We supply driven bases to firms that build patrol, delivery and research robots on top of them.
We need a four-wheel skid-steer robot chassis that they can buy ready to drive and fit out themselves.

1. Volume is 200 a year. It sells in the middle of the market, so cost matters, but not ahead of reliability.
2. It carries 50 kg of equipment on a flat top. Equipment differs from customer to customer and must bolt on, and shift along, without drilling.
3. Speed is 1.5 m/s with full payload, from a 48 V system with 1,600 W of continuous drive power.
4. It climbs and descends 15 degree ramps fully loaded, and stays parked on them with the power off.
5. It passes a 700 mm doorway and turns on the spot in a 1.2 m corridor, also on dry asphalt.
6. Nothing on the base stands higher than 450 mm. Ground clearance is at least 110 mm, for gravel, grass and door sills.
7. Empty mass is at most 95 kg.
8. It works outdoors to IP54, in air up to 35 °C.
9. It runs three hours of mixed driving, and recharges within five hours without being opened.
10. A technician can exchange the battery without removing other electrical equipment.
11. Customers' equipment gets 48 V at 10 A, 12 V at 8 A and a CAN connection. Driving commands come by CAN or 2.4 GHz radio.
12. A stop button on the outside halts the machine. With a flat battery, two people must still be able to roll it away.

---

**What a turn on the spot asks of a wheel**

I assume 85 kg empty, so 135 kg loaded: 1,324 N, or 331 N a wheel. A 15 degree ramp needs 1,324 × sin 15° = 343 N. On a 165 mm wheel radius that is 14 N m a wheel, before rolling resistance.

Turning on the spot is harder, because every tyre is dragged sideways. With wheelbase L and track B, the driving share of tyre friction is L/√(L² + B²), here 0.72. At friction 0.8 each wheel needs 331 × 0.8 × 0.72 × 0.165 = 31 N m. That sets the continuous rating.

Springs would need four arms, dampers and moving seals where the axles leave the hull. At 1.5 m/s I leave them out. The price is that on uneven ground two diagonal wheels may carry everything: 662 N each, and 63 N m in a turn. That sets the peak.

A 400 W servo motor gives 1.27 N m at 3,000 rpm. Through 35:1 at 90 per cent this is 40 N m at 86 rpm, and 86 rpm on a 330 mm tyre is just under 1.5 m/s. The drivers limit the peak to 70 N m, for 20 s in a minute. The gearbox is rated at 45 N m and takes 80 at peak.

Two larger motors with a chain along each side would save two gearboxes and two driver channels. But the chains need tensioning and oil inside a sealed hull, and one broken chain stops a whole side. I take four motors.

**Packing drives and battery between the wheels**

The obvious drive lies in line with its axle. From the inner end of the bearing housing to the hull's middle there are 146 mm. The motor with brake and encoder is 138 mm long, which leaves 8 mm for a gearbox and nothing for a battery. So the gearbox turns the corner and the motor lies along the wall.

That fixes the plan. From the axle to the motor's end is 116 + 138 = 254 mm. Two of these end to end, with 36 mm between, give the 544 mm wheelbase. Across the hull, each half takes 78 mm of battery and tray, 68 of gearbox, 47 of housing and 7 of wall, so the hull is 400 mm wide. With 10 mm of air and a 100 mm tyre on each side it measures 620 mm over the tyres.

In height, the axle sits at 165 mm. The gearbox reaches 34 mm down, then come 3 mm of air and 2 mm of floor, so the belly is at 126 mm. A 250 mm tyre would put it at 86 mm and fail the clearance.

**The wheel joint**

Two 6205 bearings stand 51 mm apart, and the wheel's middle plane is 42.5 mm outside the outer one. For a knock I take three times the 662 N, about 2 kN. The outer bearing then sees 2 × 93.5/51 = 3.7 kN, against a static rating near 7.8 kN. The axle bends with 2,000 × 42.5 = 85 N m. On the 24 mm section beside its collar (1,357 mm³) that is 63 MPa. The corner there is drawn sharp, so fatigue isn't shown: it needs a radius and a notch sum. A turn on two wheels bends it about as much: 662 × 0.8 × 0.69 × 0.165 = 60 N m from the sideways drag, plus 28 from the weight.

Bearings, spacer and locknut go onto the axle on the bench. The set slides into an aluminium housing from outboard, against a shoulder, and a circlip and lip seal close it. The gearbox's hollow output is keyed straight onto the axle. The hub sits on a 1 in 10 taper with a key and a slotted nut, so it comes off for service.

The 2 mm wall gets a 5 mm doubler at each axle, some 16 times as stiff in bending. It runs from the floor up to a cross member and passes the wheel's moment to both. Its pilot and dowel holes are finished before welding.

The rim is two spun steel halves screwed to an aluminium ring, so a tyre changes with hand tools.

**A hull that keeps rain out at 200 a year**

A frame of profiles with panels needs a gasket at every panel. A welded shell needs seals only at the deck, the drives and the fittings. At this volume, laser and press brake suit it and dies don't: a 2 mm tub, 1.5 mm ends and fenders, a 2.5 mm top frame, all S235. Tabs in slots and dowels set the sheets before TIG welding. Studs welded on inside hold units without piercing the walls, and closed-end nuts keep water out at the screws of deck, connector plate and charge guard. The cut edges of the large outer sheets are broken by hand brush, which costs time on every hull.

The deck is milled from 6061, 15 mm thick with a 3 mm skin and 10 mm ribs. If one bare rib carried 500 N in the middle of the 288 mm opening, it would see 36 N m on 375 mm³, or 96 MPa of the 240 at yield, so the ribbed plate has ample strength. Twelve M4 threads take fixed equipment. Slotted rails along both edges take sliding M3 nuts.

**Energy, heat and wiring**

The pack is 48 V, 30 Ah lithium iron phosphate: 1,440 Wh, so three hours allow a 480 W average. It lies low between the motors. Fuses, contactor and the 12 V converter sit on a left tray; the controller board, receiver and 24 V converter sit on a right one. The trays' inner edges are 168 mm apart, so the 150 mm pack lifts out between them.

I estimate 540 W of losses at full rating. The skin sheds perhaps 7 W a degree, which would mean 77 degrees of warming. Two fans behind filter hoods move 35 m³/h, worth another 12 W a degree, and bring it to about 28.

Going down a ramp with a full pack, 343 N × 1.5 m/s = 515 W comes back. I expect about a third to go in rolling, gears and motors, which leaves some 340 W for two 200 W resistors on the walls, whose rating on 2 mm steel has to be worked out.

Trunk cables are 16 mm² for 53 A rated and 83 A peak, and the driver feeds are 10 mm². Cables run along the walls in clips and round the battery. The plugs are keyed and latch. One two-pole size serves brakes, contactor coil and both converters, and one eight-pole size serves encoders and receiver. A brake lead on the 24 V converter would hold brakes open on a ramp, so each use has its key in another place, at the price of more plug types. The leads carry labels too, since front and rear motors share their keys.

The stop button opens the contactor, the brake feed and both driver enables. The motor brakes are applied by springs and hold 45 N m at each wheel. A button on the tail releases them while it is held, from the 24 V rail or from an outside 24 V supply.

**Order of work**

Fans, drivers and resistors go into the painted hull first. Each finished drive is lowered through the deck opening, pushed out through its wall and screwed from outside. Then come the switches, the connector plate in its well, the trays and the battery, whose plugs go in last. Wheels and deck close the job. For service, ten deck screws open the hull. A drive is more work: its wheel and hub, the battery with its tray and the equipment tray above it have to come out first.

**Check against the brief**

- Volume: met by the choice of processes. Cost: not costed. Reliability: gearbox life is to be worked out.
- 50 kg on a flat top, no drilling: met at the fixed threads, as one M4 screw holds some 5 kN. Equipment that shifts along hangs on M3 nuts in the rails, which is to be tested with 50 kg. Standing on the deck, the ten screw heads near its edges would hold a plate 5 mm off it, so they are sunk 5.5 mm. The rails stand 1 mm proud, and a plate over them needs 1 mm washers at the M4 threads. All the M4 threads lie in the front half; 50 kg right over the front axle puts 454 N on each front wheel, and a turn then asks up to 454 × 0.8 × 0.165 = 60 N m there, which is short-time work. At a friction of 1.0 it is up to 75, over the 70 limit, so threads must be added towards the rear.
- 48 V, 4 × 400 W: met. 1.5 m/s: missed, with 1.48 m/s at the motors' rated speed; a lower gear ratio or 3,040 rpm is needed.
- 15 degree ramps: climbing met, 14 N m plus rolling against 40. Parking met, 45 N m against 14. Descent with a full pack: to be tested.
- Doorway: met, 620 mm of 700. Corridor: met, the tyre corners sweep 1.07 m of 1.2. Turning on dry asphalt: met at a friction of 0.8 with the load in the middle, 31 N m against 40; 1.0 takes all 40, and from there it becomes short-time work, to be tested.
- Height: met, 405 mm of 450 over the stop button. Clearance: met, 126 mm against 110, which covers tyre squash.
- Mass: 85 kg is assumed, in the specification as in the sums above. That is under 95, but isn't shown until the pieces are added up and the base weighed.
- IP54: to be tested. 35 °C: not shown. Full rating makes 35 + 28 = 63 °C inside, over the 60 usual for such cells, and sun on the dark hull isn't counted; more air or less power has to be worked out.
- Three hours: to be tested. With 576 W at the outlets it is missed, 2.5 h even standing still; the buyer must say what equipment draws, or the pack must grow.
- Recharge: met, 30 Ah at 8 A is 3.75 h, which leaves 1.25 h for the taper, through a socket on the rear left fender.
- Battery exchange: met for the base's own equipment, with ten deck screws, three plugs and four nuts. Missed for equipment bolted to the deck, which has to come off with it. A way out through nose or tail would displace a cross member and need a door taller than the upright face there, so I ask the buyer whether customers' equipment counts.
- CAN and radio: met by rating. 12 V outlet: not shown, as 8 A is its converter's limit, and derating in the warm hull has to be worked out. 48 V outlet at a steady 10 A: met by rating. A 10 A fuse could open in time in the warm hull, so it is 15 A, of which the load takes two thirds, with 2.5 mm² leads and a 15 A socket. This is still to be tested warm. The deck shades the antenna at low angles ahead, and it may have to be raised.
- Stop: met, 45 N m a wheel against 14 on a ramp; brake wear is to be worked out. It also cuts the customers' 48 V and 12 V, which lie behind the contactor. Rolling away with a flat pack: two people alone can't, as the brakes need a 24 V source and a hand on the button. So a 24 V, 2 Ah battery with a lead for the release inlet comes with each base. Four brakes at 0.3 A take 1.2 A, which it gives for over an hour and a half. It has to be kept charged, and the push is still to be tested.

Two further weak spots: the tyres clear wall and fender lip by only 10 mm, so mud and stones can pack there and the wheels may have to move out and the lips be made shorter, and the 60 A fuse must carry 53 A in the warm hull and ride through the 83 A peaks. The 53 A alone is 88 per cent of its rating, so a larger one has to be matched to the cable and tested.

If the buyer counts customers' equipment, a way out for the battery has to be worked out, with another place for a cross member and a taller door. The model that follows has none, and its release waits for that answer.

design.py (build123d, millimetres) builds the pieces and their assembly, and ends with product, the parts list, where each made piece names the folder of its shop programs. Its other words: bodies: what moves as one, the first standing still; joins: how the copies of a body hold; joints: a tree, each at 0 in the pose drawn; couples: gears, screws, belts and cables; rolls: how it runs on the floor; cables: drawn only; order: each copy with the way it comes from, and how far; show: about six seconds of the product at work; along: threaded on before the wire is fixed; carries: the load of its use; yearly: how many are made in a year; spec: the ratings, loads, sizes and flows of such a product; drives: what moves each axis; tools: tool points with their payload; unit: two parts of one bought reducer or screw. Part 1 of 3:

FILE: design.py
"""Four-wheel skid-steer robot chassis. The nose is toward -x, the robot's left side toward -y."""
from math import atan, cos, degrees, radians, sin, tan

from build123d import *


# Wheels
TYRE_D, TYRE_W, WHEELBASE, TRACK = 330, 100, 544, 520
AXLE_X, AXLE_Z, WHEEL_Y = WHEELBASE / 2, TYRE_D / 2, TRACK / 2
CORNERS = {"front left": (-1, -1), "front right": (-1, 1), "rear left": (1, -1), "rear right": (1, 1)}
VALVE_ANGLE = {-1: 270, 1: 199}
PITCHES, LUG_H, BAR_W, TYRE_WALL = 32, 4.5, 9, 6
RIM_T, BEAD_SEAT_D, RIM_D, WELL_D = 2, 152.4, 169, 124  # bead seat of a 6-inch rim
WELL_END, SEAT_START, RIM_W = 20, 30, 49  # from the wheel's middle plane
VALVE_D, VALVE_HOLE_D, VALVE_PITCH = 7.7, 8.5, 0.794  # 8V1 valve, 1 bar
VALVE_OUT, VALVE_FOOT, VALVE_NUT_Z, VALVE_NUT_T, VALVE_CAP_L = 15, 3.4, 0.2, 2.5, 8  # 12 of free thread above the rim nut
PILOT_D, WHEEL_PCD, WHEEL_SCREW_ANGLE = 74, 90, 36
RING_D, RING_T, RING_R = 116, 10, 2
HUB_D, HUB_T, SLEEVE_D, SLEEVE_L, PILOT_L, DISH_D, NUT_SEAT = 110, 10, 44, 11, 7, 66, 4
HEAD_ROOM = 12  # holes in the hub for the heads of the rim screws
DOWEL_D, WHEEL_DOWEL_L, WHEEL_DOWEL_HOLE, RING_DOWEL_DEPTH = 5, 20, 6, 7  # a wheel turned inside out stops on the dowel, out of its screws' reach
WHEEL_DOWEL_PCD, WHEEL_DOWEL_ANGLE = 100, 63
CAP_D, CAP_T, COVER_D = 30, 10, PILOT_D - 0.4
COVER_T, SKIRT_T, SKIRT_L, CAP_SEAT, CAP_BORE = 1.5, 2, 6.5, 1, 25.25  # the cap is hollow over the hub nut
RIM_BORE, RING_BORE = PILOT_D + 0.4, PILOT_D + 0.2

# Hull
HALF_W, FLOOR_Z, TOP_Z = 200, 126, 385
TOP_T, SHEET, SKIN = 2.5, 2, 1.5  # top frame; tub and trays; nose, tail and fenders
FLOOR_X, FLAT_X, CORNER_X, NOSE_Y = 345, 339, 385, 108  # the tail repeats the nose
TOP_SLOPE, CHIN_SLOPE, FACET = 18, 55, 15
NOSE_X = CORNER_X + (HALF_W - NOSE_Y) * tan(radians(FACET))
OPENING_X, OPENING_Y = 285, 144
FENDER_W, FENDER_SLOPE, FENDER_LIP, FENDER_ROOT, FENDER_GAP = 77, 8, 19, 45, 1.4
FENDER_END = {-1: (135, 182), 1: (86, 218)}  # inner end at the wall and at the lip, from the hull's middle
TAB_W, TAB_PLAY, WALL_TABS, END_TABS, FENDER_TABS = 16, 0.2, (-200, 200), (-60, 60), (200, 310)  # tabs in slots set the sheets for welding
MEMBER_L, MEMBER_W, MEMBER_H, MEMBER_Z = 2 * (HALF_W - SHEET - 1), 40, 20, 298  # over the axles
DOUBLER_L, DOUBLER_TIP, DOUBLER_T, DOUBLER_KNEE, DOUBLER_DOWN = 120, 56, 5, 35, 34.5  # from the floor up to the cross member
LEDGE, TONGUE_W, TONGUE_H = MEMBER_Z - MEMBER_H - AXLE_Z, MEMBER_W - 2 * (SHEET + TAB_PLAY), 12  # the cross member sits on the ledge, over the tongue
PLUG_WELD_D, PLUG_WELDS = 12, [(0, 60), (0, 90)]
DOWELS, DOWEL_L, DOWEL_HOLE, DOWEL_DEPTH = [(-40, 0), (40, 0)], 12, 5.3, 7  # they set the doubler on the wall and clock the housing
DOWEL_SEAT = DOWEL_D - 0.03  # reamed under size: the dowels sit tight and dry, and no weld pulls them off their places
FAN, FAN_T, FAN_BORE, FAN_Y, FAN_Z, HOOD, HOOD_T, HOOD_H, MAT_T = 80, 25, 76, (NOSE_Y + HALF_W) / 2, 264, 84, 3, 8, 5  # on the tail's facets
FAN_SCREWS = [(i * 71.5 / 2, j * 71.5 / 2) for i in (-1, 1) for j in (-1, 1)]  # hole pattern of an 80 mm fan

# Deck and rails
DECK_L, DECK_W, DECK_T, DECK_SKIN, DECK_R = 640, 342, 15, 3, 2
HEAD_SINK_D, HEAD_SINK = 10, 5.5  # the heads of the deck screws lie below its top
DECK_SCREWS = [(x, j * 159) for x in (-238, 0, 238) for j in (-1, 1)] + [(i * 300, j * 111) for i in (-1, 1) for j in (-1, 1)]
PAYLOAD_X, PAYLOAD_STEP, PAYLOAD_INNER, PAYLOAD_OUTER = (-272, -134), 35, 42, 102
PAYLOAD_HOLES = [(x + dx, j * y) for x in PAYLOAD_X for dx, y in ((-PAYLOAD_STEP, PAYLOAD_INNER), (0, PAYLOAD_OUTER), (PAYLOAD_STEP, PAYLOAD_INNER)) for j in (-1, 1)]
RIB_W, POCKET_R, POCKET_L, POCKET_Y = 10, 7, 182, 143
POCKET_XS = [k * (POCKET_L + RIB_W) for k in (-1, 0, 1)]
POCKET_ROWS = [(-PAYLOAD_INNER + RIB_W / 2, PAYLOAD_INNER - RIB_W / 2), (PAYLOAD_INNER + RIB_W / 2, PAYLOAD_OUTER - RIB_W / 2), (PAYLOAD_OUTER + RIB_W / 2, POCKET_Y)]
SEAL_X, SEAL_Y, SEAL_R = 290.5, 149.5, 15  # middle line of the deck gasket
GROOVE_W, GROOVE_DEPTH, GASKET_W, GASKET_T = 9, 3.4, 7, 5  # foam, squeezed by a third
RAIL, RAIL_SLOT, RAIL_LIP, RAIL_CAVITY, RAIL_CORE, RAIL_WEB = 15, 3.2, 1.1, 5.8, 5.4, 1.1  # 1515 profile for DIN 562 M3 square nuts
RAIL_Z, RAIL_HOLES = TOP_Z + 8.5, [k * 60 for k in range(-5, 6, 2)]  # water drains under the rails; the holes keep clear of the sunk deck screws

# Drive: places along the axle are distances from the hull's middle plane
FLANGE_Y = HALF_W - SHEET - DOUBLER_T
HOUSING_D, HOUSING_FLATS, HOUSING_L, SPIGOT_D, SPIGOT_L = 98, 68, 47, 60, 42
DOUBLER_BORE, WALL_BORE = SPIGOT_D + 0.2, SPIGOT_D + 2  # bored before welding, with room for the weld's pull
GEAR_Y = FLANGE_Y - HOUSING_L
BEARING_ID, BEARING_OD, BEARING_W = 25, 52, 15  # 6205
INNER_BEARING_Y, OUTER_BEARING_Y = 159, 210
COLLAR_Y, COLLAR_D, SEAL_LEAD = OUTER_BEARING_Y + BEARING_W, 32, 1.5
SPACER_L, SPACER_BORE = OUTER_BEARING_Y - INNER_BEARING_Y - BEARING_W, BEARING_ID + 0.2
WAIST_D, WAIST_RAMP = 24.6, 2  # the outboard bearing passes freely between the two seats
LIP_SEAL_W, LAND_D, GEAR_PILOT_L = 7, 45, 2
CIRCLIP_D, CIRCLIP_T, CIRCLIP_GROOVE = 55, 2, 2.15  # DIN 472 for a 52 bore
O_RING_BORE, O_RING_CORD, O_RING_Z, O_RING_ROOT, O_RING_GROOVE = 56, 2.5, 2.8, DOUBLER_BORE - 4, 3.3
HOUSING_SCREWS = [(i * 33, j * 22) for i in (-1, 1) for j in (-1, 1)]
GEAR_SCREWS = [(i * 26, j * 26) for i in (-1, 1) for j in (-1, 1)]
HUB_FACE_Y = WHEEL_Y - RIM_T
HUB_Y, NUT_Y, RING_FACE_Y = HUB_FACE_Y - HUB_T - SLEEVE_L, HUB_FACE_Y + NUT_SEAT, WHEEL_Y + RIM_T + RING_T
TAPER, TAPER_D, TAPER_Y, TAPER_END_Y = 10, 30, HUB_Y - 1, NUT_Y - 2  # 1 in 10; drawn up with 20 kN it holds 160 N m without its key
STUB_D, AXLE_START_Y, AXLE_END_Y, CENTRE_D = 20, 84, RING_FACE_Y + CAP_SEAT, 5
NUT_PITCH, LOCKNUT_W, THREAD_Y, RELIEF_W, RELIEF_D = 1.5, 9, 148.5, 3, 22.6  # M25 x 1.5 at both ends of the axle
RELIEF_Y = INNER_BEARING_Y + 0.5 - RELIEF_W
HUB_NUT_W, TAB_WASHER_T, TAB_SLOT = 7, 1.25, 6  # KM 5 and MB 5
KEY, KEY_DEPTH, KEY_RISE, DRIVE_KEY_Y, DRIVE_KEY_L = 6, 3.5, 2.8, 116, 40  # DIN 6885 key 6 x 6
HUB_KEY_W, HUB_KEY_H, HUB_KEY_FLOOR, HUB_KEY_Y, HUB_KEY_L = 8, 7, 10.3, 248.5, 20  # DIN 6885 key 8 x 7, parallel to the axis
HUB_KEYWAY = HUB_KEY_FLOOR + HUB_KEY_H + 0.3
FIT, PRESS, RUBBER_GRIP = 0.02, 0.01, 0.3  # off a located shaft; on a k6 bearing seat; on a rubber part in its hole
GEAR_CUBE, GEAR_REACH, RATIO = 68, 116, 35
MOTOR, MOTOR_PCD, MOTOR_PILOT, MOTOR_SHAFT, MOTOR_FLANGE = 60, 70, 50, 14, 8  # 60 mm servo flange
STATOR_L, BRAKE_L, ENCODER_L = 84, 30, 24
MOTOR_X, MOTOR_Y = AXLE_X - GEAR_REACH, GEAR_Y - GEAR_CUBE / 2
POWER_X, BRAKE_X, ENCODER_X = 80, 56, 32  # the sockets on motors and drivers

# Battery: it lifts out between the two trays; turned round, its socket block lands on the front cross member
BATTERY_X, BATTERY_L, BATTERY_W, BATTERY_H = -14, 400, 150, 155
PAD_T, PAD_SQUEEZE = 6, 2  # a foam strip under each strap: together they press with six times the pack's weight
CRADLE_L, CRADLE_END_W, CRADLE_H = 466, 132, 72  # its bright sides shield the pack from the motors
CRADLE_Z = FLOOR_Z + SHEET
BATTERY_Z = CRADLE_Z + SHEET + PAD_T - PAD_SQUEEZE
STRAP_W, STRAP_T, STRAP_Y, STRAP_SCREW_X = 25, 3, 46, 220
STRAP_SCREWS = [(i * STRAP_SCREW_X, j * STRAP_Y) for i in (-1, 1) for j in (-1, 1)]
OUTLET_L, OUTLET_W, OUTLET_Z = 45, 64, 160  # the pack's socket block
PACK_POWER, PACK_DATA, PACK_CHARGE = (213, 0), (236, 18), (236, -18)
WELD_STUD_L, WELD_STUD_HOLE = 12, 8  # M6 studs inside the hull leave belly and walls smooth

# Drivers and brake resistors lie on the side walls, which take their heat
FOOT, STUD_H = 4, 8  # mounting feet and terminal studs of the bought units
DRIVER_Z, DRIVER_W, DRIVER_H, DRIVER_FEET = 180, 80, 30, [(i * 97, j * 30) for i in (-1, 1) for j in (-1, 1)]
DRIVER_PORT_Z, DRIVER_BUS_X, DRIVER_DUMP_X, DRIVER_STUD_X = 12, 54, -54, 9
RESISTOR_X, RESISTOR_Z, RESISTOR_W, RESISTOR_FEET = -160, 215, 60, [(0, -74), (0, 74)]

# Trays: power on the left, control on the right
TRAY_L, TRAY_W, TRAY_H, TRAY_Y, TRAY_SCREW_X, TRAY_SCREW_Y = 560, 96, 14, 132, 265, 130
TRAY_Z = MEMBER_Z + SHEET
TRAY_SCREWS = [(i * TRAY_SCREW_X, j * TRAY_SCREW_Y) for i in (-1, 1) for j in (-1, 1)]
FUSE_FEET, FUSE_STUD_X, FUSE_H = [(-33, 0), (33, 0)], 18, 18
BRANCH_FEET, BRANCH_STUD_Y = [(0, -19), (0, 19)], 9
CONTACTOR_FEET, CONTACTOR_STUD_X, CONTACTOR_H, COIL_AT = [(0, -30), (0, 30)], 12, 38, (0, -14)
BLOCK_FEET, BLOCK_PITCH, BLOCK_ROW, BLOCK_H = [(-46, 0), (46, 0)], 16, 12, 14
CONVERTER_FEET, CONVERTER_IN_X, CONVERTER_OUT_X, CONVERTER_H = [(-43, 0), (43, 0)], (27, 13), -24, 24
RECEIVER_FEET, RECEIVER_PORT_X, RECEIVER_H = [(-31, 0), (31, 0)], 14, 15
UNITS = {  # x, y, turn and feet
    "main fuse": (205, -100, 0, FUSE_FEET), "charge fuse": (232, -150, 0, BRANCH_FEET), "control fuse": (172, -150, 0, BRANCH_FEET),
    "48 V fuse": (-68, -151, 0, BRANCH_FEET), "12 V fuse": (-90, -151, 0, BRANCH_FEET), "contactor": (122, -136, 0, CONTACTOR_FEET), "block": (0, -126, 0, BLOCK_FEET),
    "12 V": (-160, -148, 0, CONVERTER_FEET), "24 V": (-90, 148, 180, CONVERTER_FEET), "receiver": (225, 132, 90, RECEIVER_FEET)}
BRANCH_FUSES = ["charge fuse", "control fuse", "12 V fuse"]  # 10 A each; the 48 V outlet's fuse is 15 A
BOARD_AT, BOARD_L, BOARD_W, BOARD_T, BOARD_R, STANDOFF_L = (120, TRAY_Y), 150, 84, 1.6, 3, 10
BOARD_HOLES = [(i * 70, j * 35) for i in (-1, 1) for j in (-1, 1)] + [(0, -11), (0, 35)]
BOARD_Z = MEMBER_Z + STANDOFF_L
BOARD_SCREWS = [(BOARD_AT[0] + x, BOARD_AT[1] + y) for x, y in BOARD_HOLES]
LOOM = ["left brake", "left driver", "coil", "stop", "start", "key", "release", "can", "fans"]  # the leads along the right wall, from the lowest up
PORT_PITCH, PORT_ROW = 13, -26
BOARD_PORTS = {name: ((len(LOOM) / 2 - k) * PORT_PITCH, PORT_ROW) for k, name in enumerate(["pack", *LOOM])} | {
    "supply": (-64, 0), "right driver": (-61, 20), "right brake": (-42, 30), "receiver": (57, 28)}
LOOM_Y, LOOM_Z, LOOM_PITCH, CLIPS = HALF_W - SHEET - 5, 328, 5, [(80, -1), (192, -1), (248, -1), (192, 1), (248, 1)]
DUCT_X, DUCT_Y, DUCT_Z, DUCT_W, DUCT_H = -200, 104, 305.5, 23, 9  # clips on trays and cross members lead the cables round the battery
POWER_PLUG, SIGNAL_PLUG, BUS_PLUG, DUMP_PLUG, TWO_POLE_PLUG = (10, 16), (8, 12), (11, 9), (6, 15), (6, 8)
PACK_PLUG, DATA_PLUG, CHARGE_PLUG = (16, 34), (8, 14), (12, 10)
PLUG_KEYS = {"brake": -1.8, "coil": -0.6, "12 V": 0.6, "24 V": 1.8, "receiver": 2}  # off the plug's middle: no lead enters a socket of another use
SOCKET_DEPTH, SHROUD, PLUG_H, PLUG_PLAY, LATCH_W, CATCH, CATCH_Z = 6, 1.5, 16, 0.2, 4, 0.7, 3.3

# Switches and sockets
PANEL_HOLE, LAMP_HOLE, SWITCH_HOLE = 16, 8, 30  # standard panel threads
PANEL_FLATS, PANEL_PLAY = {PANEL_HOLE: 14, LAMP_HOLE: 7, SWITCH_HOLE: 27}, 0.2  # two flats keep each from turning
BUTTON_X, STOP_Y, START_Y, KEY_Y, BUTTON_DEPTH = 358, 133, 92, 62, 30
ANTENNA_X = 380  # low on the tail's slope
SLOPE_PORTS = {"stop": (BUTTON_X, STOP_Y), "start": (BUTTON_X, START_Y), "key": (BUTTON_X, KEY_Y), "antenna": (ANTENNA_X, 0)}
STOP_D, STOP_H = 25, 23
PANEL_SEAL_T, SEAT = 1, 0.8  # sealing washers under the panel parts, free and squeezed
CHARGE_AT, CHARGE_BORE, CHARGE_RIM, CHARGE_DEPTH, LAMP_AT, LAMP_DEPTH, FITTING_EXIT = (345, -233), 12, 2.5, 22, (347, -259), 18, 14.5
GLAND_D, GLAND_Z, CHARGE_LEAD_D = 16, 352, 7.5  # the charge lead goes through the wall in an M16 gland
GUARD_X, GUARD_L, GUARD_W, GUARD_Z, GUARD_H = 340, 44, 73, 340, 20  # a stone guard under socket, lamp and gland
GUARD_SCREWS = [(GUARD_X + i * 12, GUARD_Z - 12) for i in (-1, 1)]
PLATE_L, PLATE_H, PLATE_Z, WINDOW_L, WINDOW_H = 184, 100, 292, 146, 62
WELL_L, WELL_H, WELL_DEPTH = PLATE_L + 8, PLATE_H + 8, 25  # knob and caps stay behind the tail's face, 27 inside the tyres
PLATE_GASKET_T, PLATE_GAP, SPACER_D = 3, 2, 8  # the screws clamp on spacers that set the squeeze
PLATE_SCREWS = [(x, j * 41) for x in (-83, 0, 83) for j in (-1, 1)]
SWITCH_AT, SWITCH_DEPTH, SWITCH_STUD, SOCKET_L, SOCKET_H, SOCKET_CAP_L = (-48, 0), 30, 9, 22, 9, 6
PLATE_PORTS = {"48 V": (-4, 15), "12 V": (-4, -15), "can": (26, -15), "24 V inlet": (26, 15), "release": (56, 0)}

# Threads: pitch, clearance hole, and the hole of a self-clinching or weld nut
PITCH = {3: 0.5, 4: 0.7, 5: 0.8, 6: 1, 8: 1.25}
CLEAR = {3: 3.4, 4: 4.5, 5: 5.5, 6: 6.6, 8: 9}
WIDE = {5: 6, 6: 7}  # clearance holes over nuts and studs that are placed by welding
TAP_DRILL = {3: 2.5, 4: 3.3, 5: 4.2, 6: 5, 8: 6.8}
NUT_HOLE = {3: 4.2, 4: 5.4, 5: 6.4}
NUT_SHANK, NUT_PILOT, BLIND_THREAD, FLANGE_NUT_H = 0.9, 1.4, {4: 6, 5: 9}, 6
PAYLOAD_TAP, RAIL_TAP, END_TAP, HOUSING_TAP, GEAR_TAP = (8, 11), (6, 7), (13, 16), (19, 23), (14, 18)  # thread and drill depths
WASHER, THIN_WASHER = 1.6, 1
EDGE = 0.5  # lead-in chamfers
EDGE_BREAK = 0.3  # on the cut edges of the hull's outer sheets, the deck and the rails
UP, DOWN = (Align.CENTER, Align.CENTER, Align.MIN), (Align.CENTER, Align.CENTER, Align.MAX)


def top_z(x):
    return TOP_Z - (abs(x) - FLAT_X) * tan(radians(TOP_SLOPE))


def chin_z(x):
    return FLOOR_Z + (abs(x) - FLOOR_X) * tan(radians(CHIN_SLOPE))


def facet_x(y):
    return CORNER_X + (HALF_W - abs(y)) * tan(radians(FACET))


def fender_z(y):
    return top_z(CORNER_X) - (abs(y) - HALF_W) * tan(radians(FENDER_SLOPE))


def on_circle(pcd, start):
    return [(pcd / 2 * cos(radians(start + 90 * k)), pcd / 2 * sin(radians(start + 90 * k))) for k in range(4)]


def taper_r(y):
    return (TAPER_D - (y - TAPER_Y) / TAPER) / 2


def wheel_dowel(hand=1):
    return on_circle(WHEEL_DOWEL_PCD, hand * WHEEL_DOWEL_ANGLE)[0]


def on_tail_slope(name, out=0):
    x, y = SLOPE_PORTS[name]
    return Location((x, y, top_z(x)), (0, TOP_SLOPE, 0)) * Pos(0, 0, out)


def on_fender(x, y):
    return Location((x, y, fender_z(y)), (FENDER_SLOPE, 0, 0))


def on_wall(j, x, z, inward=0):
    """On the inner face of the left (-1) or right (1) wall: z points into the hull, y up."""
    return Location(Plane((x, j * (HALF_W - SHEET - inward), z), x_dir=(j, 0, 0), z_dir=(0, -j, 0)))


def on_driver(j):
    return on_wall(j, 0, DRIVER_Z)


def on_resistor(j):
    return on_wall(j, j * RESISTOR_X, RESISTOR_Z)


def on_gland(inward=0):
    return on_wall(-1, CHARGE_AT[0], GLAND_Z, inward)


def on_tail(u=0, v=0, out=0):
    return Location(Plane((NOSE_X + out, u, PLATE_Z + v), x_dir=(0, 1, 0), z_dir=(1, 0, 0)))


def in_well(u=0, v=0, out=0):
    return on_tail(u, v, out - WELL_DEPTH)


def on_facet(j, out=0):
    """On the tail's left or right facet, at the fan: z points outward, y up."""
    c, s = cos(radians(FACET)), sin(radians(FACET))
    return Location(Plane((facet_x(FAN_Y), j * FAN_Y, FAN_Z), x_dir=(-j * s, c, 0), z_dir=(c, j * s, 0))) * Pos(0, 0, out)


def on_tray(unit, dx=0, dy=0, height=0):
    x, y, turn, _ = UNITS[unit]
    return Location((x, y, TRAY_Z), (0, 0, turn)) * Pos(dx, dy, height)


def unit_screws(j):
    """Where the units of the left or the right tray are screwed down."""
    return [tuple(on_tray(unit, *foot).position)[:2] for unit, (_, y, _, holes) in UNITS.items() if y * j > 0 for foot in holes]


def on_axle(i, j, y):
    """On the axle of that corner: z points outward, x toward the middle of the hull."""
    return Location(Plane((i * AXLE_X, j * y, AXLE_Z), x_dir=(-i, 0, 0), z_dir=(0, j, 0)))


def on_wheel(i, j, y):
    """The same, turned with the wheel: x points to the valve and the keys."""
    turn = radians(VALVE_ANGLE[i])
    return Location(Plane((i * AXLE_X, j * y, AXLE_Z), x_dir=(cos(turn), 0, sin(turn)), z_dir=(0, j, 0)))


def on_motor(i, j):
    """On the motor's flange: z points along its shaft, y up."""
    return Location(Plane((i * MOTOR_X, j * MOTOR_Y, AXLE_Z), x_dir=(0, i, 0), z_dir=(i, 0, 0)))


def turned(*profile, mode=Mode.ADD):
    """Revolves a closed profile of (radius, z) points about Z."""
    with BuildSketch(Plane.XZ) as section:
        Polygon(*profile, align=None)
    revolve(section.sketch, Axis.Z, mode=mode)


def drilled(d, places, depth=None):
    with Locations(*places):
        Hole(d / 2, depth)


def panel_holes(d, places, depth):
    """Holes with two flats for panel parts of thread d."""
    with BuildSketch(*[Plane(place) for place in places]) as holes:
        Circle((d + PANEL_PLAY) / 2)
        Rectangle(2 * d, PANEL_FLATS[d] + PANEL_PLAY, mode=Mode.INTERSECT)
    extrude(holes.sketch, depth, both=True, mode=Mode.SUBTRACT)


def tabs(places, way, step, width=TAB_W):
    """Corners of the tabs or notches of an edge that runs this way: each stands off by step."""
    way = Vector(way)
    return [Vector(p) + way * i * width / 2 + Vector(step) * k for p in sorted(places, key=lambda p: way.dot(Vector(p))) for i, k in ((-1, 0), (-1, 1), (1, 1), (1, 0))]


def tapped(d, places, thread, depth):
    """Blind threads that go down from each place."""
    with Locations(*places):
        Cylinder(d / 2, thread, align=DOWN, mode=Mode.SUBTRACT)
        Cylinder(TAP_DRILL[d] / 2, depth, align=DOWN, mode=Mode.SUBTRACT)


def folded(t, hollow, web, *flanges, edge=0):
    """Sheet metal of thickness t behind the given outer faces, each flange joined to the web by a bend of inside radius t. hollow is a point inside the folds; edge breaks the cut edges."""
    def face_of(corners):
        face = Face(Wire.make_polygon(corners))
        normal = face.normal_at()
        return face, normal if normal.dot(Vector(hollow) - face.center()) > 0 else -normal

    def trimmed(face, normal, centre, axis):
        along = normal.cross(axis)
        return face.split(Plane(centre, z_dir=along if along.dot(face.center() - centre) > 0 else -along), Keep.TOP)

    def span(face, normal, centre, axis):
        ends = [(Vector(v) - centre).dot(axis) for v in face.vertices() if abs((Vector(v) - centre).dot(normal.cross(axis))) < 1e-5]
        return min(ends), max(ends)

    def panel(face, normal, folds):
        sheet = extrude(face, t, dir=normal, mode=Mode.PRIVATE).solid()
        cut = [e for e in sheet.edges() if abs((e % 0.5).dot(normal)) < 0.5 and all(abs((e @ 0.5 - centre).dot(normal.cross(axis))) > 1e-5 for *_, centre, axis in folds)]
        add(sheet.chamfer(edge, None, cut) if edge and cut else sheet)

    base, up = face_of(web)
    bends = []
    for leaf, inward in map(face_of, flanges):
        axis = up.cross(inward).normalized()
        centre = (inward.cross(axis) * (up.dot(base.center()) + 2 * t) + axis.cross(up) * (inward.dot(leaf.center()) + 2 * t)) / up.dot(inward.cross(axis))
        base = trimmed(base, up, centre, axis)
        bends.append((trimmed(leaf, inward, centre, axis), inward, centre, axis))
    panel(base, up, bends)
    for leaf, inward, centre, axis in bends:
        starts, ends = zip(span(base, up, centre, axis), span(leaf, inward, centre, axis))
        a, b = centre + axis * max(starts), centre + axis * min(ends)
        revolve(Face(Wire.make_polygon([a - up * t, b - up * t, b - up * 2 * t, a - up * 2 * t])), Axis(centre, axis), up.get_angle(inward))
        panel(leaf, inward, [(centre, axis)])


# ---- Hull: set up on its tabs and dowels, with a mandrel through each pair of doublers; TIG-welded watertight, the outer seams and tabs ground flush
# Cut edges are broken on both sides with a hand brush before bending, and again where a seam was ground; only the well is small enough to tumble. edge=0 is the sheet as cut
# The corner seams of tub and well are welded shut too; they are drawn open, as they come off the brake

def make_tub(edge=EDGE_BREAK):
    under = TOP_T / cos(radians(TOP_SLOPE))
    wall_x = CORNER_X - SKIN * cos(radians(FACET))
    knee_x = FLAT_X - TOP_T * tan(radians(TOP_SLOPE / 2))
    wall = [(FLOOR_X, FLOOR_Z), (wall_x, chin_z(wall_x)), (wall_x, top_z(wall_x) - under), (knee_x, TOP_Z - TOP_T)]
    chin_y, weld_gap = HALF_W - SHEET - 0.2, 0.6
    chin = [(FLOOR_X, chin_y), (facet_x(chin_y) - weld_gap, chin_y), (NOSE_X - weld_gap, NOSE_Y)]
    with BuildPart() as tub:
        folded(SHEET, (0, 0, AXLE_Z), [(i * FLOOR_X, j * HALF_W, FLOOR_Z) for i, j in ((-1, -1), (1, -1), (1, 1), (-1, 1))],
               *[[(x, j * HALF_W, z) for x, z in wall] + tabs([(x, j * HALF_W, TOP_Z - TOP_T) for x in WALL_TABS], (-1, 0, 0), (0, 0, TOP_T))
                 + [(-x, j * HALF_W, z) for x, z in wall[::-1]] for j in (-1, 1)],
               *[[(i * x, y, chin_z(x)) for x, y in chin] + [(i * x, -y, chin_z(x)) for x, y in chin[::-1]] for i in (-1, 1)], edge=edge)
        axles = [on_axle(i, j, HALF_W) for i, j in CORNERS.values()]
        drilled(WALL_BORE, axles, 2 * SHEET)
        drilled(CLEAR[8], [axle * Pos(p) for axle in axles for p in HOUSING_SCREWS], 2 * SHEET)
        drilled(DOWEL_D + TAB_PLAY, [axle * Pos(p) for axle in axles for p in DOWELS], 2 * SHEET)
        drilled(GLAND_D + PANEL_PLAY, [on_gland()], 2 * SHEET)
        drilled(NUT_HOLE[4], [on_wall(-1, x, z) for x, z in GUARD_SCREWS], 2 * SHEET)
        with Locations(*[on_wall(j, i * x, fender_z(HALF_W) - 0.6) for i, j in CORNERS.values() for x in FENDER_TABS]):
            Box(TAB_W + 2 * TAB_PLAY, SKIN + 3 * TAB_PLAY, 3 * SHEET, mode=Mode.SUBTRACT)
    return tub.part


def end_panel(edge):
    """Upright face with two facets, as it stands at the tail."""
    def upright(x, y):
        return [(x, y, chin_z(x)), (x, y, top_z(x) - TOP_T * cos(radians(TOP_SLOPE)))]

    lugs = tabs([upright(NOSE_X, y)[1] for y in END_TABS], (0, 1, 0), (0, 0, TOP_T * cos(radians(TOP_SLOPE))))
    folded(SKIN, (0, 0, PLATE_Z), upright(NOSE_X, -NOSE_Y) + lugs + upright(NOSE_X, NOSE_Y)[::-1],
           *[upright(NOSE_X, j * NOSE_Y) + upright(CORNER_X, j * HALF_W)[::-1] for j in (-1, 1)], edge=edge)


def make_nose(edge=EDGE_BREAK):
    with BuildPart() as nose:
        end_panel(edge)
    return nose.part


def make_tail(edge=EDGE_BREAK):
    with BuildPart() as tail:
        end_panel(edge)
        with BuildSketch(Plane(on_tail())):
            Rectangle(WELL_L + TAB_PLAY, WELL_H + TAB_PLAY)
        extrude(amount=-SKIN, mode=Mode.SUBTRACT)
        drilled(FAN_BORE, [on_facet(j) for j in (-1, 1)], 2 * SKIN)
        drilled(CLEAR[4], [on_facet(j) * Pos(p) for j in (-1, 1) for p in FAN_SCREWS], 2 * SKIN)
    return tail.part


def make_tail_well():
    """A pan for the connector plate; its rim stands flush in the tail's window."""
    x, y, inside = WELL_L / 2, WELL_H / 2, WELL_H / 2 - SKIN - TAB_PLAY
    with BuildPart() as well:
        folded(SKIN, (0, 0, WELL_DEPTH), [(-x, -y, -SKIN), (x, -y, -SKIN), (x, y, -SKIN), (-x, y, -SKIN)],
               *[[(-x, j * y, -SKIN), (x, j * y, -SKIN), (x, j * y, WELL_DEPTH), (-x, j * y, WELL_DEPTH)] for j in (-1, 1)],
               *[[(i * x, -inside, -SKIN), (i * x, inside, -SKIN), (i * x, inside, WELL_DEPTH), (i * x, -inside, WELL_DEPTH)] for i in (-1, 1)])
        with BuildSketch():
            RectangleRounded(WINDOW_L, WINDOW_H, 5)
        extrude(amount=-SKIN, mode=Mode.SUBTRACT)
        drilled(NUT_HOLE[4], PLATE_SCREWS, 2 * SKIN)
    return well.part


def make_top_frame(edge=EDGE_BREAK):
    slope, notch, back = [(FLAT_X, HALF_W), (CORNER_X, HALF_W), (NOSE_X, NOSE_Y)], TAB_W + 2 * TAB_PLAY, SKIN + TAB_PLAY / 2
    web = [p for j in (-1, 1) for p in ((j * FLAT_X, j * HALF_W, TOP_Z), *tabs([(x, j * HALF_W, TOP_Z) for x in WALL_TABS], (-j, 0, 0), (0, -j * (SHEET + TAB_PLAY / 2), 0), notch),
                                        (-j * FLAT_X, j * HALF_W, TOP_Z))]
    with BuildPart() as top:
        folded(TOP_T, (0, 0, AXLE_Z), web,
               *[[(i * x, y, top_z(x)) for x, y in slope] + tabs([(i * NOSE_X, y, top_z(NOSE_X)) for y in END_TABS], (0, -1, 0), (-i * back, 0, back * tan(radians(TOP_SLOPE))), notch)
                 + [(i * x, -y, top_z(x)) for x, y in slope[::-1]] for i in (-1, 1)], edge=edge)
        with BuildSketch(Plane.XY.offset(TOP_Z)):
            RectangleRounded(2 * OPENING_X, 2 * OPENING_Y, 10)
        extrude(amount=-TOP_T, mode=Mode.SUBTRACT)
        if edge:
            chamfer(top.edges(Select.LAST).filter_by(Plane.XY), edge)
        drilled(NUT_HOLE[5], [(x, y, TOP_Z) for x, y in DECK_SCREWS], 2 * TOP_T)
        panel_holes(PANEL_HOLE, [on_tail_slope(name) for name in SLOPE_PORTS], 2 * TOP_T)
    return top.part


def fender(i, edge):
    """Right fender at the nose (-1) or the tail (1): a sloping top with a lip and two gussets, open at the corners."""
    lip_y, wall_y = HALF_W + FENDER_W, HALF_W + SKIN * sin(radians(FENDER_SLOPE))
    ends = [(CORNER_X, facet_x(lip_y)), FENDER_END[i]]
    lip_z, root_z = fender_z(lip_y) - FENDER_LIP, fender_z(HALF_W) - FENDER_ROOT
    top, lip, gussets = [], [], []
    for way, (at_wall, at_lip) in zip((1, -1), ends):
        sweep = atan(abs(at_wall - at_lip) / FENDER_W)

        def crease(y):
            return i * (at_wall + (at_lip - at_wall) * (y - HALF_W) / FENDER_W), y

        root, tip = HALF_W + SKIN * sin(sweep), lip_y - FENDER_GAP * cos(sweep)
        gussets.append([(*crease(root), fender_z(root)), (*crease(tip), fender_z(tip)), (*crease(tip), lip_z), (*crease(root), root_z)])
        top += [(*crease(y), fender_z(y)) for y in (wall_y, lip_y)][::way]
        lip += [(i * (at_lip - way * FENDER_GAP), lip_y, z) for z in (fender_z(lip_y), lip_z)][::way]
    top += tabs([(i * x, wall_y, fender_z(wall_y)) for x in FENDER_TABS], (i, 0, 0), (0, -SHEET, SHEET * tan(radians(FENDER_SLOPE))))
    folded(SKIN, (i * AXLE_X, HALF_W + FENDER_W / 2, lip_z), top, lip, *gussets, edge=edge)


def make_front_right_fender(edge=EDGE_BREAK):
    with BuildPart() as wing:
        fender(-1, edge)
    return wing.part


def make_front_left_fender(edge=EDGE_BREAK):
    with BuildPart() as wing:
        fender(-1, edge)
        mirror(about=Plane.XZ, mode=Mode.REPLACE)
    return wing.part


def make_rear_right_fender(edge=EDGE_BREAK):
    with BuildPart() as wing:
        fender(1, edge)
    return wing.part


def make_rear_left_fender(edge=EDGE_BREAK):
    with BuildPart() as wing:
        fender(1, edge)
        mirror(about=Plane.XZ, mode=Mode.REPLACE)
        panel_holes(PANEL_HOLE, [on_fender(*CHARGE_AT)], 2 * SKIN)
        panel_holes(LAMP_HOLE, [on_fender(*LAMP_AT)], 2 * SKIN)
    return wing.part


def make_charge_guard():
    """Its origin is the corner of its top and the wall."""
    x = GUARD_L / 2
    with BuildPart() as guard:
        folded(SKIN, (0, -GUARD_W, -GUARD_H), [(-x, 0, 0), (x, 0, 0), (x, -GUARD_W, 0), (-x, -GUARD_W, 0)], [(-x, 0, 0), (x, 0, 0), (x, 0, -GUARD_H), (-x, 0, -GUARD_H)])
        drilled(CLEAR[4], [Location((at - GUARD_X, 0, z - GUARD_Z), (90, 0, 0)) for at, z in GUARD_SCREWS], 2 * SKIN)
    return guard.part


def make_doubler():
    side = [(DOUBLER_L / 2, -DOUBLER_DOWN), (DOUBLER_L / 2, DOUBLER_KNEE), (DOUBLER_TIP / 2, LEDGE), (TONGUE_W / 2, LEDGE), (TONGUE_W / 2, LEDGE + TONGUE_H)]
    with BuildPart() as doubler:
        with BuildSketch() as outline:
            Polygon(*side, *[(-x, y) for x, y in side[::-1]], align=None)
            fillet(outline.vertices().filter_by(lambda v: v.Y < LEDGE - 1), 8)
            fillet(outline.vertices().group_by(Axis.Y)[-1], 3)
        extrude(amount=DOUBLER_T)
        with Locations((0, 0, DOUBLER_T)):
            CounterSinkHole(DOUBLER_BORE / 2, DOUBLER_BORE / 2 + EDGE, counter_sink_angle=90)
        drilled(CLEAR[8], HOUSING_SCREWS)
        drilled(DOWEL_SEAT, DOWELS)
        drilled(PLUG_WELD_D, PLUG_WELDS)
    return doubler.part


def make_cross_member():
    x, y = MEMBER_L / 2, MEMBER_W / 2
    with BuildPart() as member:
        folded(SHEET, (0, 0, MEMBER_H), [(-x, -y, 0), (x, -y, 0), (x, y, 0), (-x, y, 0)],
               *[[(-x, j * y, 0), (x, j * y, 0), (x, j * y, MEMBER_H), (-x, j * y, MEMBER_H)] for j in (-1, 1)])
        drilled(NUT_HOLE[5], [(j * TRAY_SCREW_Y, TRAY_SCREW_X - AXLE_X) for j in (-1, 1)], 2 * SHEET)
    return member.part


# ---- Deck

def gasket_line(width):
    with BuildSketch() as band:
        RectangleRounded(2 * SEAL_X + width, 2 * SEAL_Y + width, SEAL_R + width / 2)
        RectangleRounded(2 * SEAL_X - width, 2 * SEAL_Y - width, SEAL_R - width / 2, mode=Mode.SUBTRACT)
    return band.sketch


def make_deck():
    with BuildPart() as deck:
        Box(DECK_L, DECK_W, DECK_T, align=UP)
        fillet(deck.edges().filter_by(Axis.Y).group_by(Axis.Z)[-1], DECK_R)
        with BuildSketch() as outline:
            Rectangle(DECK_L, DECK_W)
            chamfer(outline.vertices(), EDGE_BREAK)
        extrude(amount=DECK_T, mode=Mode.INTERSECT)
        with BuildSketch():  # ribs under the payload holes
            for low, high in POCKET_ROWS:
                with Locations(*[(x, (low + high) / 2) for x in POCKET_XS]):
                    RectangleRounded(POCKET_L, high - low, POCKET_R)
            mirror(about=Plane.XZ)
        extrude(amount=DECK_T - DECK_SKIN, mode=Mode.SUBTRACT)
        extrude(gasket_line(GROOVE_W), GROOVE_DEPTH, mode=Mode.SUBTRACT)
        drilled(WIDE[5], DECK_SCREWS)
        with Locations(*[(x, y, DECK_T) for x, y in DECK_SCREWS]):
            Cylinder(HEAD_SINK_D / 2, HEAD_SINK, align=DOWN, mode=Mode.SUBTRACT)
        tapped(4, [(x, y, DECK_T) for x, y in PAYLOAD_HOLES], *PAYLOAD_TAP)
        tapped(3, [Location((x, j * DECK_W / 2, RAIL_Z - TOP_Z), (-90 * j, 0, 0)) for x in RAIL_HOLES for j in (-1, 1)], *RAIL_TAP)
    return deck.part


def make_deck_gasket():
    with BuildPart() as gasket:
        extrude(gasket_line(GASKET_W), GASKET_T)
    return gasket.part


def rail_section():
    face, web = RAIL / 2, RAIL_WEB * cos(radians(45))
    half_slot = [(RAIL_CORE / 2, RAIL_CORE / 2 - web), (RAIL_CAVITY / 2 + web, RAIL_CAVITY / 2), (face - RAIL_LIP, RAIL_CAVITY / 2),
                 (face - RAIL_LIP, RAIL_SLOT / 2), (face - EDGE, RAIL_SLOT / 2), (face, RAIL_SLOT / 2 + EDGE)]
    with BuildSketch() as section:
        RectangleRounded(RAIL, RAIL, 1)
        with PolarLocations(0, 4):
            Polygon(*[(u, -v) for u, v in half_slot], *half_slot[::-1], align=None, mode=Mode.SUBTRACT)
        Circle(1.5, mode=Mode.SUBTRACT)
    return section.sketch


def make_rail():
    with BuildPart() as rail:
        extrude(Plane.YZ * rail_section(), DECK_L / 2, both=True)
        chamfer([e for end in rail.faces().filter_by(Axis.X) for e in end.outer_wire().edges()], EDGE_BREAK)  # the sawn ends are brushed by hand
        drilled(3, [Location((x, 0, 0), (90, 0, 0)) for x in RAIL_HOLES])  # key holes over the screws in the inner slot
    return rail.part


# ---- Axle cartridge: bearings, spacer and locknut go on the axle first, in the open; the whole slides into the housing from outboard

def make_bearing_housing():
    flange, spigot, bore, land = HOUSING_D / 2, (SPIGOT_D - 2 * FIT) / 2, BEARING_OD / 2, LAND_D / 2
    shoulder = INNER_BEARING_Y - FLANGE_Y
    with BuildPart() as housing:
        turned((land + EDGE, -HOUSING_L), (flange - EDGE, -HOUSING_L), (flange, EDGE - HOUSING_L), (flange, -EDGE), (flange - EDGE, 0), (spigot, 0),
               (spigot, SPIGOT_L - 1), (spigot - 1, SPIGOT_L), (bore + EDGE, SPIGOT_L), (bore, SPIGOT_L - EDGE), (bore, shoulder), (land, shoulder), (land, EDGE - HOUSING_L))
        with BuildSketch(Plane.XY.offset(O_RING_Z - O_RING_GROOVE / 2)):
            Circle(SPIGOT_D / 2 + 1)
            Circle(O_RING_ROOT / 2, mode=Mode.SUBTRACT)
        extrude(amount=O_RING_GROOVE, mode=Mode.SUBTRACT)
        with Locations((0, 0, COLLAR_Y - FLANGE_Y)):
            Cylinder(CIRCLIP_D / 2, CIRCLIP_GROOVE, align=UP, mode=Mode.SUBTRACT)
        Box(2 * HOUSING_D, HOUSING_FLATS, 4 * HOUSING_L, mode=Mode.INTERSECT)
        tapped(8, HOUSING_SCREWS, *HOUSING_TAP)
        drilled(DOWEL_HOLE, DOWELS, DOWEL_DEPTH)
        tapped(6, [Location((x, y, -HOUSING_L), (180, 0, 0)) for x, y in GEAR_SCREWS], *GEAR_TAP)
    return housing.part


def make_axle():
    """Its origin is the face of the collar that the outer bearing stands on."""
    stub, screw, seat, waist, collar = (STUB_D - FIT) / 2, BEARING_ID / 2, (BEARING_ID + PRESS) / 2, WAIST_D / 2, COLLAR_D / 2
    start, thread, relief, inner, taper, taper_end, end = (y - COLLAR_Y for y in (AXLE_START_Y, THREAD_Y, RELIEF_Y, INNER_BEARING_Y + BEARING_W, TAPER_Y, TAPER_END_Y, AXLE_END_Y))
    with BuildPart() as axle:
        turned((0, start + CENTRE_D * cos(radians(30))), (CENTRE_D / 2, start), (stub - 1, start), (stub, start + 1), (stub, thread), (screw - 1, thread), (screw, thread + 1), (screw, relief),
               (RELIEF_D / 2, relief), (RELIEF_D / 2, relief + RELIEF_W), (seat - EDGE, relief + RELIEF_W), (seat, relief + RELIEF_W + EDGE),
               (seat, inner), (waist, inner + WAIST_RAMP), (waist, -BEARING_W - WAIST_RAMP), (seat, -BEARING_W), (seat, -RELIEF_W),
               (seat - EDGE, -RELIEF_W), (seat - EDGE, 0), (collar - EDGE, 0), (collar, EDGE), (collar, taper - SEAL_LEAD), (taper_r(TAPER_Y), taper),
               (taper_r(TAPER_END_Y), taper_end), (screw, taper_end), (screw, end - 1), (screw - 1, end), (0, end))
        for floor, y, length, width in ((STUB_D / 2 - KEY_DEPTH, DRIVE_KEY_Y, DRIVE_KEY_L, KEY), (HUB_KEY_FLOOR, HUB_KEY_Y, HUB_KEY_L, HUB_KEY_W),
                                        (HUB_KEY_FLOOR, AXLE_END_Y, 2 * (AXLE_END_Y - HUB_KEY_Y), TAB_SLOT)):
            with BuildSketch(Plane.YZ.offset(floor)):
                with Locations((0, y - COLLAR_Y)):
                    SlotOverall(length, width, rotation=90)
            extrude(amount=HUB_KEY_H, mode=Mode.SUBTRACT)
        tapped(5, [(0, 0, end)], *END_TAP)
    return axle.part


def make_bearing_spacer():
    with BuildPart() as spacer:
        Cylinder(COLLAR_D / 2, SPACER_L, align=UP)
        Hole(SPACER_BORE / 2)
        chamfer(spacer.edges().filter_by(GeomType.CIRCLE), 0.3)
    return spacer.part


def make_hub():
    """Its origin is the face that the rim is screwed to."""
    pilot, dish, flange, sleeve, back = PILOT_D / 2, DISH_D / 2, HUB_D / 2, SLEEVE_D / 2, -HUB_T - SLEEVE_L
    with BuildPart() as hub:
        turned((taper_r(HUB_Y + EDGE) + EDGE, back), (sleeve - EDGE, back), (sleeve, back + EDGE), (sleeve, -HUB_T), (flange - EDGE, -HUB_T), (flange, EDGE - HUB_T), (flange, -EDGE), (flange - EDGE, 0),
               (pilot, 0), (pilot, PILOT_L - EDGE), (pilot - EDGE, PILOT_L), (dish + EDGE, PILOT_L), (dish, PILOT_L - EDGE), (dish, NUT_SEAT),
               (taper_r(NUT_Y), NUT_SEAT), (taper_r(HUB_Y + EDGE), back + EDGE))
        Box(HUB_KEYWAY, HUB_KEY_W, HUB_D, align=(Align.MIN, Align.CENTER, Align.CENTER), mode=Mode.SUBTRACT)
        drilled(8, on_circle(WHEEL_PCD, WHEEL_SCREW_ANGLE))
        drilled(HEAD_ROOM, on_circle(WHEEL_PCD, 0))
        drilled(DOWEL_D, [wheel_dowel()])
    return hub.part


def make_hub_cap():
    """A cover over the hub nut, flush with the rim ring. It seats on the axle's end and carries no load."""
    hole, bore, cap, cover = CLEAR[5] / 2, CAP_BORE / 2, CAP_D / 2, COVER_D / 2
    with BuildPart() as boss:
        turned((hole, CAP_SEAT), (bore, CAP_SEAT), (bore, -COVER_T), (cover - SKIRT_T, -COVER_T), (cover - SKIRT_T, -SKIRT_L), (cover, -SKIRT_L),
               (cover, -EDGE), (cover - EDGE, 0), (cap, 0), (cap, CAP_T - EDGE), (cap - EDGE, CAP_T), (hole, CAP_T))
    return boss.part


# ---- Wheel

SEAT_R = BEAD_SEAT_D / 2 - RIM_T
VALVE_SLOPE = degrees(atan((SEAT_START - WELL_END) / (SEAT_R - 1 - WELL_D / 2)))
VALVE = Location(((WELL_D / 2 + SEAT_R - 1) / 2, 0, (WELL_END + SEAT_START) / 2), (0, -VALVE_SLOPE, 0))


def rim_line():
    """The dish's inner face, as (radius, z): disc, well, cone, bead seat and flange."""
    with BuildLine() as line:
        FilletPolyline((RIM_BORE / 2, RIM_T), (WELL_D / 2, RIM_T), (WELL_D / 2, WELL_END), (SEAT_R - 1, SEAT_START), (SEAT_R, RIM_W - 1), (RIM_D / 2, RIM_W), radius=[4, 6, 4, 6])
    return line.wire()


def rim_half(hand):
    revolve(Plane.XZ * Face(rim_line().offset_2d(RIM_T, side=Side.RIGHT, closed=True)), Axis.Z)
    drilled(CLEAR[8], on_circle(WHEEL_PCD, hand * WHEEL_SCREW_ANGLE), 2 * RIM_T)
    drilled(CLEAR[6], on_circle(WHEEL_PCD, 0), 2 * RIM_T)
    drilled(WHEEL_DOWEL_HOLE, [wheel_dowel(hand)], 2 * RIM_T)


def make_outer_rim_half():
    with BuildPart() as rim:
        rim_half(1)
        drilled(VALVE_HOLE_D, [VALVE], 2 * RIM_T)
    return rim.part


def make_inner_rim_half():
    with BuildPart() as rim:
        rim_half(-1)
    return rim.part


def make_rim_ring():
    with BuildPart() as ring:
        Cylinder(RING_D / 2, RING_T, align=UP)
        Hole(RING_BORE / 2)
        fillet(ring.edges().group_by(Axis.Z)[-1].sort_by(SortBy.RADIUS)[-1], RING_R)
        chamfer([*ring.edges().group_by(Axis.Z)[0], ring.edges().group_by(Axis.Z)[-1].sort_by(SortBy.RADIUS)[0]], EDGE)
        drilled(CLEAR[8], on_circle(WHEEL_PCD, WHEEL_SCREW_ANGLE))
        drilled(6, on_circle(WHEEL_PCD, 0))
        drilled(WHEEL_DOWEL_HOLE, [wheel_dowel()], RING_DOWEL_DEPTH)
    return ring.part


def tyre_room():
    """Section of the air chamber."""
    low, high = BEAD_SEAT_D / 2 + 0.5, TYRE_D / 2 - LUG_H - 1 - TYRE_WALL
    with BuildSketch(Plane.XZ) as room:
        with Locations(((low + high) / 2, 0)):
            RectangleRounded(high - low, TYRE_W - 2 * TYRE_WALL, 16)
    return room.sketch


def make_tyre():
    top, side, seat, flange = TYRE_D / 2, TYRE_W / 2, BEAD_SEAT_D / 2, RIM_D / 2
    crown, toe, lug_end, middle, pitch = top - LUG_H, SEAT_START + 3, side - 1.5, 20, 360 / PITCHES
    root = crown - 6
    with BuildPart() as tread:  # one pitch: a bar in five blocks, two chevrons and a wedge
        with BuildSketch(Plane.XZ):
            Polygon((root, -lug_end), (top - 1.2, -lug_end), (top, -middle), (top, middle), (top - 1.2, lug_end), (root, lug_end), align=None)
            with Locations(*[(top, j * v) for j in (-1, 1) for v in (6.5, middle)]):
                Rectangle(20, 1.6, mode=Mode.SUBTRACT)
        extrude(amount=BAR_W / 2, both=True)
        with BuildSketch(Plane.YZ.rotated((0, 0, pitch / 2)).offset(root)) as knobs:
            for j in (-1, 1):
                Polygon(*[(u, j * v) for u, v in ((8.5, 18), (7, 26), (-3, 37), (-8, 36), (-8, 28), (-1, 23), (-8, 17), (-8, 6), (-3, 6))][::j], align=None)
            Polygon((8, -10), (8, 10), (-1, 3), (-1, -3), align=None)
            fillet(knobs.vertices(), 1.8)
        extrude(amount=top - 0.5 - root)
    half = [(crown, middle), (crown - 2, side), (flange + 0.5, side), (flange + 0.5, RIM_W - RIM_T), (seat + 3, RIM_W - RIM_T - 0.6), (seat - 0.3, RIM_W - RIM_T - 4), (seat - 1, toe), (seat + 8, toe)]
    with BuildPart() as tyre:
        with BuildSketch(Plane.XZ) as section:
            Polygon(*half, *[(r, -z) for r, z in half[::-1]], align=None)
            fillet(section.vertices().group_by(Axis.X)[-2], 6)
        revolve(section.sketch - tyre_room(), Axis.Z)
        with PolarLocations(0, PITCHES, start_angle=2):
            add(tread.part)
    return tyre.part


def make_inner_tube():
    """Inflated: it fills the tyre and the rim's well."""
    well = [(WELL_D / 2 + RIM_T + 0.2, WELL_END - 1), (BEAD_SEAT_D / 2, SEAT_START - 0.5), (RIM_D / 2, SEAT_START - 0.5)]
    skin = tyre_room() + Plane.XZ * Polygon(*[(r, -z) for r, z in well], *well[::-1], align=None)
    air = offset(skin, -1)
    with BuildPart() as tube:
        revolve(skin, Axis.Z)
        revolve(air, Axis.Z, mode=Mode.SUBTRACT)
        drilled(VALVE_D, [VALVE], 2 * VALVE_FOOT)
    return tube.part


def make_valve_stem():
    """Its origin lies in the rim's outer face; its foot is vulcanised into the tube. The core shuts the bore"""
    stem = VALVE_D / 2
    with BuildPart() as valve:
        turned((0, -VALVE_FOOT - 1.5), (6, -VALVE_FOOT - 1.5), (6, -VALVE_FOOT), (stem, -VALVE_FOOT), (stem, VALVE_OUT), (2.5, VALVE_OUT), (2.5, VALVE_OUT - 5),
               (0.5, VALVE_OUT - 5), (0.5, VALVE_OUT - 0.5), (0, VALVE_OUT - 0.5))
    return valve.part


# ---- Battery mount, trays, connector plate, board

def make_battery_tray():
    x, y = BATTERY_L / 2, BATTERY_W / 2 + 1 + SHEET
    end = [(x + 2 * SHEET, -y), (CRADLE_L / 2, -CRADLE_END_W / 2), (CRADLE_L / 2, CRADLE_END_W / 2), (x + 2 * SHEET, y)]
    with BuildPart() as tray:
        folded(SHEET, (0, 0, CRADLE_H), [(i * u, i * v, 0) for i in (1, -1) for u, v in end],
               *[[(-x, j * y, 0), (x, j * y, 0), (x, j * y, CRADLE_H), (-x, j * y, CRADLE_H)] for j in (-1, 1)])
        drilled(WELD_STUD_HOLE, STRAP_SCREWS, 2 * SHEET)
    return tray.part

def make_battery_pad():
    with BuildPart() as pad:
        with BuildSketch():
            RectangleRounded(BATTERY_L - 10, STRAP_W, 3)
        extrude(amount=PAD_T)
    return pad.part


def make_battery_strap():
    leg, foot, height = BATTERY_L / 2 + 0.5, CRADLE_L / 2, BATTERY_Z + BATTERY_H - CRADLE_Z - SHEET
    under = [(foot, 0), (leg, 0), (leg, height)]
    over = [(leg + STRAP_T, height + STRAP_T), (leg + STRAP_T, STRAP_T), (foot, STRAP_T)]
    with BuildPart() as strap:
        with BuildSketch(Plane.XZ) as section:
            Polygon(*[(-x, z) for x, z in under], *under[::-1], *over[::-1], *[(-x, z) for x, z in over], align=None)
            for corners, radius in (([under[2], over[1]], STRAP_T), ([under[1], over[0]], 2 * STRAP_T)):
                fillet(section.vertices().filter_by(lambda v: any(abs(abs(v.X) - x) + abs(v.Y - z) < 0.01 for x, z in corners)), radius)
        extrude(amount=STRAP_W / 2, both=True)
        drilled(WIDE[6], [(-STRAP_SCREW_X, 0), (STRAP_SCREW_X, 0)], 2 * STRAP_T)
    return strap.part


def side_tray(j):
    """Its top lies on z = 0; the flanges hang between the cross members and locate it."""
    x, flange, edges = TRAY_L / 2, AXLE_X - MEMBER_W / 2 - 1, [j * TRAY_Y + k * TRAY_W / 2 for k in (-1, 1)]
    folded(SHEET, (0, j * TRAY_Y, -TRAY_H), [(-x, edges[0], 0), (x, edges[0], 0), (x, edges[1], 0), (-x, edges[1], 0)],
           *[[(-flange, y, 0), (flange, y, 0), (flange, y, -TRAY_H), (-flange, y, -TRAY_H)] for y in edges])
    drilled(WIDE[6], [(x, y) for x, y in TRAY_SCREWS if y * j > 0], 2 * SHEET)
    drilled(NUT_HOLE[4], unit_screws(j), 2 * SHEET)


def make_power_tray():
    with BuildPart() as tray:
        side_tray(-1)
    return tray.part


def make_electronics_tray():
    with BuildPart() as tray:
        side_tray(1)
        drilled(NUT_HOLE[3], BOARD_SCREWS, 2 * SHEET)
    return tray.part


def make_connector_plate():
    with BuildPart() as plate:
        with BuildSketch():
            RectangleRounded(PLATE_L, PLATE_H, 6)
        extrude(amount=SHEET)
        drilled(CLEAR[4], PLATE_SCREWS)
        panel_holes(SWITCH_HOLE, [Pos(SWITCH_AT)], SHEET)
        panel_holes(PANEL_HOLE, [Pos(at) for at in PLATE_PORTS.values()], SHEET)
    return plate.part


def make_connector_gasket():
    with BuildPart() as gasket:
        with BuildSketch():
            RectangleRounded(PLATE_L, PLATE_H, 6)
            RectangleRounded(WINDOW_L, WINDOW_H, 5, mode=Mode.SUBTRACT)
        extrude(amount=PLATE_GASKET_T)
        drilled(SPACER_D, PLATE_SCREWS)
    return gasket.part


def make_controller_board():
    with BuildPart() as board:
        with BuildSketch():
            RectangleRounded(BOARD_L, BOARD_W, BOARD_R)
        extrude(amount=BOARD_T)
        drilled(3.2, BOARD_HOLES)
    return board.part


# ---- Bought: fasteners and machine elements

def hex_socket(across, top, depth):
    with BuildSketch(Plane.XY.offset(top)) as key:
        RegularPolygon(across / 2, 6, major_radius=False)
    extrude(key.sketch, -depth, mode=Mode.SUBTRACT)


def make_cap_screw(d, length):
    head, key = {3: (5.5, 2.5), 4: (7, 3), 5: (8.5, 4), 6: (10, 5), 8: (13, 6)}[d]
    with BuildPart() as screw:
        turned((0, -length), (0.4 * d, -length), (d / 2, 0.1 * d - length), (d / 2, 0), (head / 2, 0), (head / 2, 0.9 * d), (head / 2 - 0.1 * d, d), (0, d))
        hex_socket(key, d, 0.55 * d)
    return screw.part


def make_button_screw(d, length):
    head, height, key = {3: (5.7, 1.65, 2), 4: (7.6, 2.2, 2.5)}[d]
    with BuildPart() as screw:
        turned((0, -length), (0.4 * d, -length), (d / 2, 0.1 * d - length), (d / 2, 0), (head / 2, 0), (head / 2, 0.15 * height), (0.45 * head, 0.45 * height), (0.24 * head, height), (0, height))
        hex_socket(key, height, 0.6 * height)
    return screw.part


def make_ring(outside, bore, width):
    """Washers, bearing rings and standoffs."""
    with BuildPart() as ring:
        Cylinder(outside / 2, width, align=UP)
        Hole(bore / 2)
    return ring.part


def make_clinch_nut():
    with BuildPart() as nut:
        Cylinder(7.9 / 2, 2, align=UP)
        Cylinder(NUT_HOLE[4] / 2, NUT_SHANK, align=DOWN)
        Hole(2)
    return nut.part


def make_blind_nut(d):
    """Weld nut with a pilot; its closed end keeps water out of the hull."""
    body, flange, pilot, thread_end = d / 2 + 1.5, NUT_HOLE[d] / 2 + 3, NUT_HOLE[d] / 2 - 0.1, BLIND_THREAD[d]
    with BuildPart() as nut:
        turned((d / 2, -NUT_PILOT), (pilot, -NUT_PILOT), (pilot, 0), (flange, 0), (flange, 1.5), (body, 1.5),
               (body, thread_end + 1), (body - 1, thread_end + 2), (0, thread_end + 2), (0, thread_end), (d / 2, thread_end))
    return nut.part


def make_panel_nut(d):
    with BuildPart() as nut:
        with BuildSketch():
            RegularPolygon((d + 3) / 2 + d // 20, 6, major_radius=False)
            Circle(d / 2, mode=Mode.SUBTRACT)
        extrude(amount=-3)
    return nut.part


def make_weld_stud():
    with BuildPart() as stud:
        turned((0, 0), (3.75, 0), (3.75, 1), (3, 1), (3, WELD_STUD_L - EDGE), (3 - EDGE, WELD_STUD_L), (0, WELD_STUD_L))
    return stud.part


def make_flange_nut():
    with BuildPart() as nut:
        with BuildSketch():
            RegularPolygon(5, 6, major_radius=False)
        extrude(amount=FLANGE_NUT_H)
        turned((0, 0), (7.1, 0), (7.1, 1.1), (4.9, 2), (0, 2))
        Hole(3)
    return nut.part


def make_dowel():
    with BuildPart() as dowel:
        Cylinder(DOWEL_D / 2, DOWEL_L, align=UP)
        chamfer(dowel.edges().filter_by(GeomType.CIRCLE), EDGE)
    return dowel.part


def make_spring_dowel():
    """As it sits in its hole: free, it is 5.5 across."""
    with BuildPart() as dowel:
        Cylinder(DOWEL_D / 2, WHEEL_DOWEL_L, align=UP)
        chamfer(dowel.edges().filter_by(GeomType.CIRCLE), EDGE)
        Hole(DOWEL_D / 2 - 1)
        Box(DOWEL_D, 0.4, WHEEL_DOWEL_L, align=(Align.MIN, Align.CENTER, Align.MIN), mode=Mode.SUBTRACT)
    return dowel.part


def make_screw_cap(thread_d, length, wall):
    """A blind cap; the end that it closes lies on z = 0."""
    with BuildPart() as cap:
        turned((thread_d / 2, -length), (thread_d / 2 + wall, -length), (thread_d / 2 + wall, wall - EDGE), (thread_d / 2 + wall - EDGE, wall), (0, wall), (0, 0), (thread_d / 2, 0))
    return cap.part
